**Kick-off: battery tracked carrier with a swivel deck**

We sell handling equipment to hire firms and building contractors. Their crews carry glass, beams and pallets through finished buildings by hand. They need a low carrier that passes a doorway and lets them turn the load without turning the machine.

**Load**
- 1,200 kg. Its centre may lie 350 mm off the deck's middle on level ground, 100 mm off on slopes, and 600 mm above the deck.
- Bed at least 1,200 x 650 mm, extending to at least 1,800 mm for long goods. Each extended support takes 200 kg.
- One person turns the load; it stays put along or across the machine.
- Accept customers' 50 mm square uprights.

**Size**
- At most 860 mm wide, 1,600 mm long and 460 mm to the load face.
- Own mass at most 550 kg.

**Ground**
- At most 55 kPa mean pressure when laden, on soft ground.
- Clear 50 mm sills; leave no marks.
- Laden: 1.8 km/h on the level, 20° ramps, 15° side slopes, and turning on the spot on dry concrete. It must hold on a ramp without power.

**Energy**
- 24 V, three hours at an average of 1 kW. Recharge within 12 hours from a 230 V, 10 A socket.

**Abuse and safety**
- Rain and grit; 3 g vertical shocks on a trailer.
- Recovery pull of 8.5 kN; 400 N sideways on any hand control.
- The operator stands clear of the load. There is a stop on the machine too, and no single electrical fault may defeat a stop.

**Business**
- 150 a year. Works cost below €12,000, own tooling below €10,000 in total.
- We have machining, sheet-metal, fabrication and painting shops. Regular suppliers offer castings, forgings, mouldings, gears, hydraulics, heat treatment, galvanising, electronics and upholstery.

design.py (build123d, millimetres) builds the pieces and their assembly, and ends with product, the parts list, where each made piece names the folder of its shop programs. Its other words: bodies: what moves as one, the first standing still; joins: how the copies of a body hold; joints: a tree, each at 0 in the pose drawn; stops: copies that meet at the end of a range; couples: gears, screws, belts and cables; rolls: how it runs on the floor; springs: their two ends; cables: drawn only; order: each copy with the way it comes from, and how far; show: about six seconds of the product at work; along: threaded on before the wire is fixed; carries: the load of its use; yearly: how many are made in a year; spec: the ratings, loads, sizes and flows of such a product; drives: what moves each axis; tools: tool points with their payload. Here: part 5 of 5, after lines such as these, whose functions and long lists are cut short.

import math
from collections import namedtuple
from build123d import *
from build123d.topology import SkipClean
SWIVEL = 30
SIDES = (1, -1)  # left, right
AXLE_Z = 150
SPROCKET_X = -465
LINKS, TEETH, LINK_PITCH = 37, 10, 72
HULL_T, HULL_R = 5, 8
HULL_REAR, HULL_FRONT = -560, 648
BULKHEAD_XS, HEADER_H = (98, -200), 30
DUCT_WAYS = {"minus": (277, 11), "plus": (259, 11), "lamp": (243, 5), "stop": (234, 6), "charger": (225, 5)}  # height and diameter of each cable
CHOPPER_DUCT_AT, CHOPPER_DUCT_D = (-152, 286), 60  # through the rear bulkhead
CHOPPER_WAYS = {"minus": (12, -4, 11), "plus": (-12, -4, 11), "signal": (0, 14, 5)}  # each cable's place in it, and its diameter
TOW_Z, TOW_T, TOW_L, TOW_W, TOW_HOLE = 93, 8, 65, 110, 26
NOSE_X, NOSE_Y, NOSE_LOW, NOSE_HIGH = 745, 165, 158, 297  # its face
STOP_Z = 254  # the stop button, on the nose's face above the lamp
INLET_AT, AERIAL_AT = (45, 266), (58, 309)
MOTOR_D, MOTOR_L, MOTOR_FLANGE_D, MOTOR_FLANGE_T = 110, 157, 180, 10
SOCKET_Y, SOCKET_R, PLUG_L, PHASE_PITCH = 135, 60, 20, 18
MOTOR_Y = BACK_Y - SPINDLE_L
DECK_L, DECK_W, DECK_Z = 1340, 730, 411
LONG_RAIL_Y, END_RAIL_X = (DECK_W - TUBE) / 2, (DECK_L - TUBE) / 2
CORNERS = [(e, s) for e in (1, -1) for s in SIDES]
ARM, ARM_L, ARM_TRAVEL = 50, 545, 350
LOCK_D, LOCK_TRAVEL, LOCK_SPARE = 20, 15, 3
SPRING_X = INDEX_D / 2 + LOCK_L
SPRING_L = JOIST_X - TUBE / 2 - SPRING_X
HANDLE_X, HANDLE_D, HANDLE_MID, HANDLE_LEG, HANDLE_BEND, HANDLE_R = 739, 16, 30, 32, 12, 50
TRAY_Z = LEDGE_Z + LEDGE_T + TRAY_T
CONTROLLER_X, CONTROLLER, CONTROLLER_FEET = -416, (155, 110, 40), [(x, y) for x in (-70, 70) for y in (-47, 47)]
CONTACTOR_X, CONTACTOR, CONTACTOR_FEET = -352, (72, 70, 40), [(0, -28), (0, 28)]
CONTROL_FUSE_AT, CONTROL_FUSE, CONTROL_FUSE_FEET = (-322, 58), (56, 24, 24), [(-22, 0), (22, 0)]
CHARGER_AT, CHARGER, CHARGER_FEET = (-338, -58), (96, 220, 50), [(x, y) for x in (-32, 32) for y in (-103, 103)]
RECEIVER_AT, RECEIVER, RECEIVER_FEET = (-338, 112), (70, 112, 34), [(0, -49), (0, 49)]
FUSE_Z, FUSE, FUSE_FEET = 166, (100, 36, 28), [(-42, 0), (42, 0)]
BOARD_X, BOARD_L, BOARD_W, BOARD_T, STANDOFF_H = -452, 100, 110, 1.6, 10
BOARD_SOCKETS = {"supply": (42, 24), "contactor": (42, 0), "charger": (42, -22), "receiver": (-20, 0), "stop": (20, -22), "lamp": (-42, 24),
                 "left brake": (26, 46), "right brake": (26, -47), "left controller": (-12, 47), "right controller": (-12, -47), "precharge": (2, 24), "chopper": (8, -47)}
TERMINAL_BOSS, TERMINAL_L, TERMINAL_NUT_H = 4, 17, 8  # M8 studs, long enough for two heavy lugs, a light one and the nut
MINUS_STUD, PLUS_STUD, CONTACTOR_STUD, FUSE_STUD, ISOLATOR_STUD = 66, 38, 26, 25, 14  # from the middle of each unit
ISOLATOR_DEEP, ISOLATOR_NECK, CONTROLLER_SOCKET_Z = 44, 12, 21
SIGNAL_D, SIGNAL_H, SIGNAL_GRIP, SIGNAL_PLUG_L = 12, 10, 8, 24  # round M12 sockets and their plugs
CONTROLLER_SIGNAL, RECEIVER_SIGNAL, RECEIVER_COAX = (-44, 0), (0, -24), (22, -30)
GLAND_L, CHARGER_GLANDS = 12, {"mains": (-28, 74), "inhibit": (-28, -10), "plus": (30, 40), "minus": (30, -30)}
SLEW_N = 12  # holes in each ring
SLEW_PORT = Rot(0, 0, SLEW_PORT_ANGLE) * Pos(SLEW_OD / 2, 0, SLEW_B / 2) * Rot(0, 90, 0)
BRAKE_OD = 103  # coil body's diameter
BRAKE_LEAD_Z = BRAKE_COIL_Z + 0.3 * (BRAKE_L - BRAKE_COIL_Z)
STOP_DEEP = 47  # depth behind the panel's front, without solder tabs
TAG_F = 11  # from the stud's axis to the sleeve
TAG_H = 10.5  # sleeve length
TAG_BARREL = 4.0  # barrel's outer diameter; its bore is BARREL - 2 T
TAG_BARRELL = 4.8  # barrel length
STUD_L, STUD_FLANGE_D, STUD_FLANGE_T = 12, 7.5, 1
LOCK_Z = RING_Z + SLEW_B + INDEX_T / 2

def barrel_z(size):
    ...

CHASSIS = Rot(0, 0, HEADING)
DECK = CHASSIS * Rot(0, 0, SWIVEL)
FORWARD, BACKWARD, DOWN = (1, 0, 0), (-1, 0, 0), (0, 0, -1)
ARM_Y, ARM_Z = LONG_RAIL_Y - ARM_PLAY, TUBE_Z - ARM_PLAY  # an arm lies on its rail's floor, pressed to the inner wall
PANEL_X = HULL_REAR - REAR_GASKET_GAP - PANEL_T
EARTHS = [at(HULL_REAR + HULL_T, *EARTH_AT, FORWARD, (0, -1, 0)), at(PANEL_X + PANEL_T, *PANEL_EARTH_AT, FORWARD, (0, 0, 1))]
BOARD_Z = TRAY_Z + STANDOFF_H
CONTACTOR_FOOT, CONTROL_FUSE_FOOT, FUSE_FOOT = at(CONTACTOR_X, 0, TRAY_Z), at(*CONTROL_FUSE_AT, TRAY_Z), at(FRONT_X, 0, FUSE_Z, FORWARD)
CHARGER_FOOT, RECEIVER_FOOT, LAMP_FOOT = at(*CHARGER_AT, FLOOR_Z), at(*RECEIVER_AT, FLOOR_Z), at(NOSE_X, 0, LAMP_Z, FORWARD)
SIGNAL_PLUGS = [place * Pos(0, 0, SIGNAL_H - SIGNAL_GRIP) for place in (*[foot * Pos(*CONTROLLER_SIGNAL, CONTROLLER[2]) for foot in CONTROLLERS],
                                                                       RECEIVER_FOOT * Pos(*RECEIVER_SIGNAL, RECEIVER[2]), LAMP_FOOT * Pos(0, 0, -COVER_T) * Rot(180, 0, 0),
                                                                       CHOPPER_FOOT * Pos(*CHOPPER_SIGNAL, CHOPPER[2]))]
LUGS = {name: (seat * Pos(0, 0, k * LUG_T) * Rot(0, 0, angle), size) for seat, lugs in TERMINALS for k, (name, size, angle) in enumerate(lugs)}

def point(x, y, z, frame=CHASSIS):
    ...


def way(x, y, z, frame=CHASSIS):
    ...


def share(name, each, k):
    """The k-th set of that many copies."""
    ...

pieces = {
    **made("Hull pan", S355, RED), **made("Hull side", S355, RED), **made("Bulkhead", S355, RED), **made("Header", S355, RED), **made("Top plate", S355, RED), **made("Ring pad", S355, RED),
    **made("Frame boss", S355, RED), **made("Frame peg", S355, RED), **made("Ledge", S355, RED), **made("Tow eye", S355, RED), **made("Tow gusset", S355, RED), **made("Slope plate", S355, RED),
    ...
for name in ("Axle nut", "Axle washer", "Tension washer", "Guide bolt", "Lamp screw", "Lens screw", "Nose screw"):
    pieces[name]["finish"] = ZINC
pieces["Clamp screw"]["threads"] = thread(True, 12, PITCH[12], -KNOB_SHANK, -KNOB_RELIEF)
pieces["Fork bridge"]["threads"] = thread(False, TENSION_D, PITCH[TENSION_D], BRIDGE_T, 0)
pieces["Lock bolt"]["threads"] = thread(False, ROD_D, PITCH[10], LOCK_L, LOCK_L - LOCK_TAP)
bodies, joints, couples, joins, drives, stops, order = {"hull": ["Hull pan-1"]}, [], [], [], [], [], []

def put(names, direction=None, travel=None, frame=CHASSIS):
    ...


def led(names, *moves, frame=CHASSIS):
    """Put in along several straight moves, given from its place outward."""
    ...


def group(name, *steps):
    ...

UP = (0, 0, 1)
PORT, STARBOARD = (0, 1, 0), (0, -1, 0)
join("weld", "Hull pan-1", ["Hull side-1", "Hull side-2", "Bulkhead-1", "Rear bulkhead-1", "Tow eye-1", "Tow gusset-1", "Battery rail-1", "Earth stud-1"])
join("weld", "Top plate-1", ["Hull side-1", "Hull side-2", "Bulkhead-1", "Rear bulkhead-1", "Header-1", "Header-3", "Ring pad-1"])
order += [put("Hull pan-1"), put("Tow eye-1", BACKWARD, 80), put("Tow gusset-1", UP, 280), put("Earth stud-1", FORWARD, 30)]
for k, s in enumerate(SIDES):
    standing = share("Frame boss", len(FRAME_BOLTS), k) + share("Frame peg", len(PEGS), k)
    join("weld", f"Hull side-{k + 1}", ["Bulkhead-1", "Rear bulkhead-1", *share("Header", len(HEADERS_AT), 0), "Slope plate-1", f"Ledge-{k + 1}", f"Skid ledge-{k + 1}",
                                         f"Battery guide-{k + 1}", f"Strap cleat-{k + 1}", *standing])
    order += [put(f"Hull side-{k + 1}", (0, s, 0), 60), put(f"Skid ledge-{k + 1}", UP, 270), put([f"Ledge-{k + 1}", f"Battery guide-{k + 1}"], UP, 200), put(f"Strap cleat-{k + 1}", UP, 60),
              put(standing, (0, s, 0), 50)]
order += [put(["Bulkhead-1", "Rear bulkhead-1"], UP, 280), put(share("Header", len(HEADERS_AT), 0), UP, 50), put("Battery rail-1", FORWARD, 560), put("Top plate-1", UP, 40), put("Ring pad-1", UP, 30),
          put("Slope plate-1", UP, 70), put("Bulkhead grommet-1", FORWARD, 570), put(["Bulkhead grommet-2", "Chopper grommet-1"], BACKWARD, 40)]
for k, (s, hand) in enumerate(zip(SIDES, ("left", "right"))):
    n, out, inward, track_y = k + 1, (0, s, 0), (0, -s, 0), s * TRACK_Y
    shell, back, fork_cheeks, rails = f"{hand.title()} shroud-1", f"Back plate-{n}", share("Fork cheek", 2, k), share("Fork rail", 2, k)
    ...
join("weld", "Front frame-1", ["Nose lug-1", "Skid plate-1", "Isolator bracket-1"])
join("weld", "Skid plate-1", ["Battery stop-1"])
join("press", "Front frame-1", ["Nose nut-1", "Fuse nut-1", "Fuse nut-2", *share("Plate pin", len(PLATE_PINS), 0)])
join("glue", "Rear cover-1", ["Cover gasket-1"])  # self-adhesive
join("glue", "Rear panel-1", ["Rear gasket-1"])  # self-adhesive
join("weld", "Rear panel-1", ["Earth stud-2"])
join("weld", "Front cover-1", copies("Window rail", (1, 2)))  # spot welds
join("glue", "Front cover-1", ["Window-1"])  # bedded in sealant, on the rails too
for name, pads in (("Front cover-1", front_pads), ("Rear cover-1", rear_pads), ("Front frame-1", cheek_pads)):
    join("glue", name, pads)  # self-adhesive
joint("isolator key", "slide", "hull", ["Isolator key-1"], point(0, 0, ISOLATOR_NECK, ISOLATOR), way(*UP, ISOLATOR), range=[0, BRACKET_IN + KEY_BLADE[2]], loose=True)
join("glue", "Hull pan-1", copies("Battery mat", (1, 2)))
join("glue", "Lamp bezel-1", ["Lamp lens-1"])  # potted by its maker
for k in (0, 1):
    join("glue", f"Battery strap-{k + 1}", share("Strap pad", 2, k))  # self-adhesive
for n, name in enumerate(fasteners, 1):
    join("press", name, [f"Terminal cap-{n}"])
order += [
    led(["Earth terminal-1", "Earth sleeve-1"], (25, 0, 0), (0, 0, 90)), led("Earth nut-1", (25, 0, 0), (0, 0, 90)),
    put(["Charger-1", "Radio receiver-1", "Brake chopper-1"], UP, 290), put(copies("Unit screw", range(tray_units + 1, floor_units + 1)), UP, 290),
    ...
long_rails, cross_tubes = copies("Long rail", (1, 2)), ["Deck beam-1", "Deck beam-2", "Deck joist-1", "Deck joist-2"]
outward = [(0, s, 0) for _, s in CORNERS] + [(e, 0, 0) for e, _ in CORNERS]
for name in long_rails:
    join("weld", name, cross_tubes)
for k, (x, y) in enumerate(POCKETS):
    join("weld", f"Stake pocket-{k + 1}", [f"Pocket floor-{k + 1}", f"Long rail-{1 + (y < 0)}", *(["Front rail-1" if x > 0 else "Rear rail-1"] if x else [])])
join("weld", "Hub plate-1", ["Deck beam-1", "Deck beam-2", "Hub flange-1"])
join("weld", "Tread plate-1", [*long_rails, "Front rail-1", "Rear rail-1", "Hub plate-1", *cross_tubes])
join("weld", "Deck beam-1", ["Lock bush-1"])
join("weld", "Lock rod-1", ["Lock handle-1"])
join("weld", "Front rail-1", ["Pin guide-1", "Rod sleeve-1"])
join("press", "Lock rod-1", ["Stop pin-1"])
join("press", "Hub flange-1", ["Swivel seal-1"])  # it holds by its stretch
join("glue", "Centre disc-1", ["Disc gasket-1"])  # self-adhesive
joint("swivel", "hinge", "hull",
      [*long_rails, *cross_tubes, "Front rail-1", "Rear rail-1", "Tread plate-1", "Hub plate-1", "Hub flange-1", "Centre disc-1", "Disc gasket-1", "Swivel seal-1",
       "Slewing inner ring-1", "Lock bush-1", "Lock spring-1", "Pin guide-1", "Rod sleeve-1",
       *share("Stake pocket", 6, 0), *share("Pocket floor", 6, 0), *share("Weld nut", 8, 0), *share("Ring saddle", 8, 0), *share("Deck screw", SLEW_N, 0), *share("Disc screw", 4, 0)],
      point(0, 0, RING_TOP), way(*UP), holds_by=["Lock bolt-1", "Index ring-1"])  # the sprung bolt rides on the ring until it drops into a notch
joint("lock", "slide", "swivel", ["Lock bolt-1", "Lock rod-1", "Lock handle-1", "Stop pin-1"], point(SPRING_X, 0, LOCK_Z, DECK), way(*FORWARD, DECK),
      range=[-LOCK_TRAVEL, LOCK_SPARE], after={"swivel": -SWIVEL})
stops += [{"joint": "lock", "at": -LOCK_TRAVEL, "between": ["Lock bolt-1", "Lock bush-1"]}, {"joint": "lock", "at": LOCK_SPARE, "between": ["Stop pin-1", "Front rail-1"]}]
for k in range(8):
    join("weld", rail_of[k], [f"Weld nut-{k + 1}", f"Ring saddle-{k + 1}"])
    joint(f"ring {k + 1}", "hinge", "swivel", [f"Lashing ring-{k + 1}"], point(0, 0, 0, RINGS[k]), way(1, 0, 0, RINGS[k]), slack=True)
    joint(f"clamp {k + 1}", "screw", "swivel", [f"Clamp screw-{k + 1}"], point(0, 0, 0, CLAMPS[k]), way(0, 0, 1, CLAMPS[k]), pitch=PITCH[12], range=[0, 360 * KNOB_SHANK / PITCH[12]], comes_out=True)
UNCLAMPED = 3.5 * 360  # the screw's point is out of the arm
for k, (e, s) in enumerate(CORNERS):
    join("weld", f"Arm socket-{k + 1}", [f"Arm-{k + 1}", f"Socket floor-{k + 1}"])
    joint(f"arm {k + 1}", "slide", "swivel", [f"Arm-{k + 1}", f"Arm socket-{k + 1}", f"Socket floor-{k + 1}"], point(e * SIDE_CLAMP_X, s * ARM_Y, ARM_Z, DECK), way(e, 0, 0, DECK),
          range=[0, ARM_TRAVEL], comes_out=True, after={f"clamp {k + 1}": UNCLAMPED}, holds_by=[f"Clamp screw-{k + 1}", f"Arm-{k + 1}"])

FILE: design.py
order += [
    put(["Slewing outer ring-1", "Slewing inner ring-1"], UP, 40), put("Grease nipple-1", UP, 70, CHASSIS * SLEW_PORT), put("Index ring-1", UP, 30), put(share("Ring screw", SLEW_N, 0), UP, 70),
    group("deck", put("Hub plate-1"), put("Hub flange-1", DOWN, 30), put(cross_tubes[:2], DOWN, 80), put("Lock bush-1", FORWARD, 100, DECK),
          *[put(name, (0, s, 0), 30, DECK) for name, s in zip(long_rails, SIDES)], put(cross_tubes[2:], DOWN, 80),
          put(share("Stake pocket", 6, 0), DOWN, 80), put(share("Pocket floor", 6, 0), DOWN, 20), put(["Front rail-1", "Rear rail-1"], DOWN, 80), put("Rod sleeve-1", FORWARD, 80, DECK),
          put("Pin guide-1", DOWN, 50), put("Tread plate-1", UP, 20),
          *[put(f"Weld nut-{k + 1}", outward[k], 30, DECK) for k in range(8)], *[put([f"Ring saddle-{k + 1}", f"Lashing ring-{k + 1}"], outward[k], 30, DECK) for k in range(8)],
          led("Lock bolt-1", (92, 0, 0), (0, 0, -70), frame=DECK), put("Lock spring-1", DOWN, 60),
          group("handle", put("Lock rod-1"), put("Lock handle-1", FORWARD, 30, DECK)), put("@handle", FORWARD, 480, DECK), put("Stop pin-1", DOWN, 60), put("Swivel seal-1", DOWN, 60)),
    put("@deck", UP, 80), put(share("Deck screw", SLEW_N, 0), UP, 70),
    group("centre disc", put("Centre disc-1"), put("Disc gasket-1", DOWN, 20)), put("@centre disc", UP, 20), put(share("Disc screw", 4, 0), UP, 30),
    *[step for k, (e, _) in enumerate(CORNERS) for step in (group(f"arm {k + 1}", put(f"Arm-{k + 1}"), put(f"Arm socket-{k + 1}", (e, 0, 0), 30, DECK), put(f"Socket floor-{k + 1}", DOWN, 20)),
                                                           put(f"@arm {k + 1}", (e, 0, 0), 630, DECK))],
    *[put(f"Clamp screw-{k + 1}", outward[k], 35, DECK) for k in range(8)],
]


def cable(d, colour, *path):
    """A cable on the hull, through (x, y, z, direction) on the chassis, or (x, y, z, direction, frame)."""
    return {"d": d, "finish": f"{colour} rubber", "through": [["hull", point(x, y, z, *frame), way(*heading, *frame)] for x, y, z, heading, *frame in path]}


# Rails
#   24 V traction: two 12.8 V batteries in series, isolator, 200 A fuse, contactor, two controllers (80 A, 200 A peak), each set to draw 90 A at most; 35 mm2.
#     Of their 4.1 kWh, three hours at 1 kW take 73 %.
#   Pre-charge: the stop relays feed the controllers' capacitors, about 20 mF, through the board's 22 Ohm resistor. After 1.3 s they are within 2 V of the batteries,
#     and only then does the right controller close the contactor, onto 130 A at most.
#   Braking: laden down 20 degrees the motors return 2.45 kW. What the batteries refuse goes into the chopper, which lies across the controllers' studs, behind the
#     contactor, and holds them at 28.8 V with up to 3.3 kW. Its thermal switch tells the right controller to bring the machine gently to rest.
#   24 V control, 3.5 A: from the contactor's live stud through the 5 A control fuse beside it to the relay board, which clamps it; 1.5 mm2. It feeds receiver,
#     controller logic, the two stop relays and, by the board's 2 A fuse, the lamp.
#   24 V switched, 2.6 A: both stop relays' contacts, in series, feed the pre-charge, the contactor's coil (0.5 A), both brakes (1.04 A each) and the controllers' enable inputs.
#   230 V, 2.3 A: inlet to the fused charger, with earth; two more earth wires go from the inlet to the hull's stud and to the rear panel's.
#   24 V charge, 16 A: from the charger to the 20 A fuse beside the main one, and to the minus stud; 2.5 mm2. The isolator is on while it charges.
# Loads
#   Each motor: three 16 mm2 phases and one screened lead for encoder and thermistor, from its plug to the plug on its controller.
#   Each brake: two cores to the board; plus from the stop relays, minus through its controller's brake output. A 33 V clamp lets it close in about 30 ms.
#   Stop button: four cores, with a loop like the lamp's. Each of its contacts lies in the coil of one stop relay, in series with one of the receiver's two safety contacts.
#     Either relay opens the contactor and closes the brakes; only the handset's start key resets them, and only if both and the contactor have dropped.
#   Charger: two cores from its inhibit contact, which opens the first stop channel while the mains is on.
#   Contactor: four cores, for coil and mirror contact; the coil's minus goes through the right controller's contactor output. Chopper: two cores from its thermal switch.
#   Receiver and controllers: supply and CAN from the board. Aerial: coaxial lead. Lamp: two cores from the board, with a loop that lets the nose come off.
OUT, IN = 1, -1
MINUS_Z, PLUS_Z, LEAD_Z, STOP_LEAD_Z, CHARGE_Z = (z for z, _ in DUCT_WAYS.values())
PLUG_X, CONTROLLER_PLUG_X, CONTROLLER_PLUG_Z = SPROCKET_X + SOCKET_R + PLUG_L, CONTROLLER_X + CONTROLLER[0] / 2 + PLUG_L, TRAY_Z + CONTROLLER_SOCKET_Z
INLET_X, BRAKE_Y = PANEL_X + 28, MOTOR_Y - MOTOR_L - BRAKE_LEAD_Z


def lug(name, sense):
    place, size = LUGS[name]
    return (size[2], 0, barrel_z(size), (sense, 0, 0), place)


def gland(name, sense):
    return (*CHARGER_GLANDS[name], CHARGER[2] + GLAND_L, (0, 0, sense), CHARGER_FOOT)


def signal(k, sense):
    return (0, 0, SIGNAL_PLUG_L, (0, 0, sense), SIGNAL_PLUGS[k])


def earth(k):
    return [(TAG_F + along, 0, STUD_FLANGE_T + TAG_BARREL / 2, BACKWARD, EARTHS[k]) for along in (TAG_H, TAG_BARRELL)]


def chopper_way(name):
    y, z, _ = CHOPPER_WAYS[name]
    return (BULKHEAD_XS[1] + HULL_T / 2, CHOPPER_DUCT_AT[0] + y, CHOPPER_DUCT_AT[1] + z, BACKWARD)


def socket_of(name, heading=DOWN, shift=0):
    x, y = BOARD_SOCKETS[name]
    return (BOARD_X + x, y + shift, BOARD_Z + BOARD_T + 1, heading)


cables = [
    cable(11, "black", lug("left link", OUT), lug("right link", IN)),
    cable(11, "red", lug("battery plus", OUT), lug("isolator in", IN)),
    cable(11, "red", lug("isolator out", OUT), lug("fuse in", IN)),
    cable(11, "red", lug("fuse out", OUT), (690, -118, 205, (-0.2, -0.2, 1)), (640, -105, 252, (-1, 0.5, 0.2)), (526, 0, PLUS_Z, BACKWARD), (100, 0, PLUS_Z, BACKWARD),
          (-205, 0, PLUS_Z, BACKWARD), lug("live", IN)),
    cable(11, "black", lug("battery minus", OUT), (585, -71, 286, (0, 1, -0.1)), (519, 0, MINUS_Z, BACKWARD), (100, 0, MINUS_Z, BACKWARD), (-205, 0, MINUS_Z, BACKWARD),
          (-256, 68, 281, (-0.1, 1, 0)), lug("return", IN)),
    cable(11, "black", lug("chopper minus", OUT), chopper_way("minus"), lug("minus to chopper", IN)),
    cable(11, "red", lug("chopper plus", OUT), chopper_way("plus"), (-310, -181, 285, BACKWARD), lug("plus to chopper", IN)),
    cable(5, "grey", signal(4, OUT), (-30, -100, 265, (-1, -0.7, 0.6)), chopper_way("signal"), (-283, -128, 294, (-1, 0.4, 0)), (-350, -92, 303, (-1, 0.5, 0)), (-410, -64, 298, (-1, 0.4, -0.3)),
          socket_of("chopper")),
    cable(2.8, "red", lug("precharge", OUT), socket_of("precharge")),
    cable(11, "black", lug("left minus", OUT), lug("right minus", IN)),
    cable(5, "red", gland("plus", OUT), (-275, -8, 200, (0.8, 0.2, 1)), (-215, 0, CHARGE_Z, FORWARD), (540, 0, CHARGE_Z, FORWARD), (635, FUSE_STUD, 226, (1, 0, -0.2)),
          (FUSE_STUD, FUSE[1] / 2 + TERMINAL_BOSS, FUSE[2] / 2, STARBOARD, FUSE_FOOT)),
    cable(5, "black", gland("minus", OUT), (-272, -88, 215, (0.2, 0, 1)), (-280, -94, 268, (-0.4, -0.3, 0.8)), lug("charger minus", IN)),
    cable(4, "grey", gland("inhibit", OUT), (-369, -62, 215, UP), (-369, -62, 250, UP), (-395, -40, 272, (-0.7, 0.7, 0)), socket_of("charger")),
    cable(7, "black", (INLET_X, *INLET_AT, FORWARD), (-480, 68, 264, FORWARD), (-402, 66, 264, (1, -0.1, 0)), (-375, 62, 236, DOWN), (-375, 62, 215, DOWN), gland("mains", IN)),
    cable(3, "yellow green", (INLET_X, INLET_AT[0] + 3, INLET_AT[1] + 6, FORWARD), (-522, 61, 283, (0, 1, 0.4)), (-537, 76, 280, (-1, 0.3, -0.4)), *earth(0)),
    cable(3, "yellow green", (INLET_X, INLET_AT[0] - 4, INLET_AT[1] + 6, FORWARD), (-522, 28, 283, (0, -1, 0.5)), (-542, 6, 291, (-1, -0.5, 0)), *earth(1)),
    cable(2.8, "red", lug("control plus", OUT), (6, 0, CONTROL_FUSE[2], DOWN, CONTROL_FUSE_FOOT)),
    cable(2.8, "red", (-6, 0, CONTROL_FUSE[2], UP, CONTROL_FUSE_FOOT), (-350, 48, 302, (-1, -0.4, 0)), (-385, 32, 302, (-1, -0.4, 0)), socket_of("supply", shift=-2)),
    cable(2.8, "black", lug("control minus", OUT), (-410, 130, 292, STARBOARD), (-410, 42, 292, STARBOARD), socket_of("supply", shift=2)),
    cable(5, "grey", (-CONTACTOR[0] / 2, 0, CONTACTOR[2] - 6, BACKWARD, CONTACTOR_FOOT), socket_of("contactor")),
    cable(6, "yellow", socket_of("stop", UP), (-385, -32, 305, FORWARD), (-340, -36, 304, FORWARD), (-284, -36, 280, (1, 0, -1)), (-248, -27, 243, (1, 0.5, -0.4)), (-208, 0, STOP_LEAD_Z, FORWARD),
          (530, 0, STOP_LEAD_Z, FORWARD), (572, -50, 229, (0, -1, -0.1)), (572, -100, 186, DOWN), (580, -55, 146, (0.3, 1, 0)), (612, -22, 186, (0.5, 0.2, 1)),
          (660, -14, 240, (1, 0.4, 0.2)), (NOSE_X - STOP_DEEP, 0, STOP_Z - 8, FORWARD)),
    cable(7, "grey", signal(2, OUT), (-364, 56, 215, UP), (-364, 56, 243, UP), (-392, 42, 271, (-1, -0.1, 0.15)), (-440, 24, 284, (-1, -0.7, 0)), socket_of("receiver")),
    cable(3, "black", (PANEL_X + 14, *AERIAL_AT, FORWARD), (-505, 5, 304, (0.6, -1, 0)), (-450, -42, 300, (1, -0.1, -0.2)), (-366, -52, 245, DOWN), (-366, -52, 205, DOWN),
          (-338, 20, 165, (0.3, 1, 0)), (*RECEIVER_COAX, RECEIVER[2] + GLAND_L, DOWN, RECEIVER_FOOT)),
    cable(5, "grey", socket_of("lamp", UP), (-440, 0, 316, (1, -0.3, 0)), (-340, -24, 306, FORWARD), (-284, -24, 282, (1, 0, -1)), (-248, -16, 250, (1, 0.4, -0.5)), (-208, 0, LEAD_Z, FORWARD),
          (530, 0, LEAD_Z, FORWARD), (572, 50, 238, (0, 1, -0.1)), (572, 100, 195, DOWN), (580, 55, 155, (0.3, -1, 0)), (612, 8, 195, (0.5, -0.3, 1)),
          (660, 0, 220, (1, 0, -0.2)), signal(3, IN)),
]
for k, (s, hand) in enumerate(zip(SIDES, ("left", "right"))):
    y = s * SOCKET_Y
    cores = [*[(8, "orange", y + i * PHASE_PITCH, 8, -246) for i in (-1, 0, 1)], (6, "green", y, -8, -262)]  # each with its offset from the plugs' middle, and where it turns
    cables += [
        cable(11, "red", lug(f"{hand} feed", OUT), lug(f"{hand} plus", IN)),
        *[cable(d, colour, (PLUG_X, across, AXLE_Z - off, FORWARD), (-306, across, AXLE_Z - off, FORWARD), (turn, across, (AXLE_Z + CONTROLLER_PLUG_Z) / 2, UP),
                (CONTROLLER_PLUG_X, across, CONTROLLER_PLUG_Z + off, BACKWARD)) for d, colour, across, off, turn in cores],
        cable(5, "grey", (SPROCKET_X + BRAKE_OD / 2, s * BRAKE_Y, AXLE_Z, FORWARD), (-388, s * 46, 185, (0.3, s * 0.1, 1)), (-378, s * 52, 222, UP), (-378, s * 52, 245, UP),
              (-400, s * 53, 266, BACKWARD), socket_of(f"{hand} brake")),
        cable(7, "grey", signal(k, OUT), (-461, s * 110, 324, (0, -s, 0)), (-463, s * 90, 324, (0, -s, 0)), socket_of(f"{hand} controller")),
    ]

product = {
    "name": "Tracked carrier with swivel deck",
    "yearly": 150,
    "pieces": pieces,
    "bodies": bodies,
    "joins": joins,
    "joints": joints,
    "couples": couples,
    "stops": stops,
    "drives": drives,
    "springs": [{"copy": "Lock spring-1", "from": ["swivel", point(SPRING_X + SPRING_L, 0, LOCK_Z, DECK)], "to": ["lock", point(SPRING_X, 0, LOCK_Z, DECK)]}],
    "cables": cables,
    "order": order,
    "rolls": {"along": way(*FORWARD), "wheels": []},
    "tools": [{"on": "Tread plate-1", "at": point(0, 0, DECK_Z), "payload_kg": 1200}],
    "carries": [{"on": ["Tread plate-1"], "newtons": 11800}],
    "show": [
        {"move": {"swivel": -SWIVEL}, "seconds": 0.7}, {"move": {"lock": -LOCK_TRAVEL}, "seconds": 0.3},
        {"move": {"left sprocket": 360, "right sprocket": 360, "roll": TEETH * LINK_PITCH}, "seconds": 1.5},
        {"move": {"lock": 0}, "seconds": 0.3}, {"move": {"swivel": 90 - SWIVEL}, "seconds": 1.2}, {"move": {"lock": -LOCK_TRAVEL}, "seconds": 0.3},
        {"move": {f"clamp {k + 1}": UNCLAMPED for k in range(4)}, "seconds": 0.5}, {"move": {f"arm {k + 1}": ARM_TRAVEL for k in range(4)}, "seconds": 0.8},
        {"move": {"left sprocket": 0, "right sprocket": 0, "roll": 0}, "seconds": 1.5},
    ],
    "spec": {"grams": 500000, "volts": 24, "watts": 1000, "run_hours": 3, "loads": [
        {"on": "Arm socket-1", "newtons": 1960, "way": way(*DOWN), "at": point(END_RAIL_X, ARM_Y, DECK_Z, DECK)},
        {"on": "Tow eye-1", "newtons": 8500, "way": way(*BACKWARD), "at": point(HULL_REAR - TOW_L, 0, TOW_Z)},
        {"on": "Lock handle-1", "newtons": 400, "way": way(*PORT, DECK), "at": point(HANDLE_X, 0, LOCK_Z, DECK)}]},
}
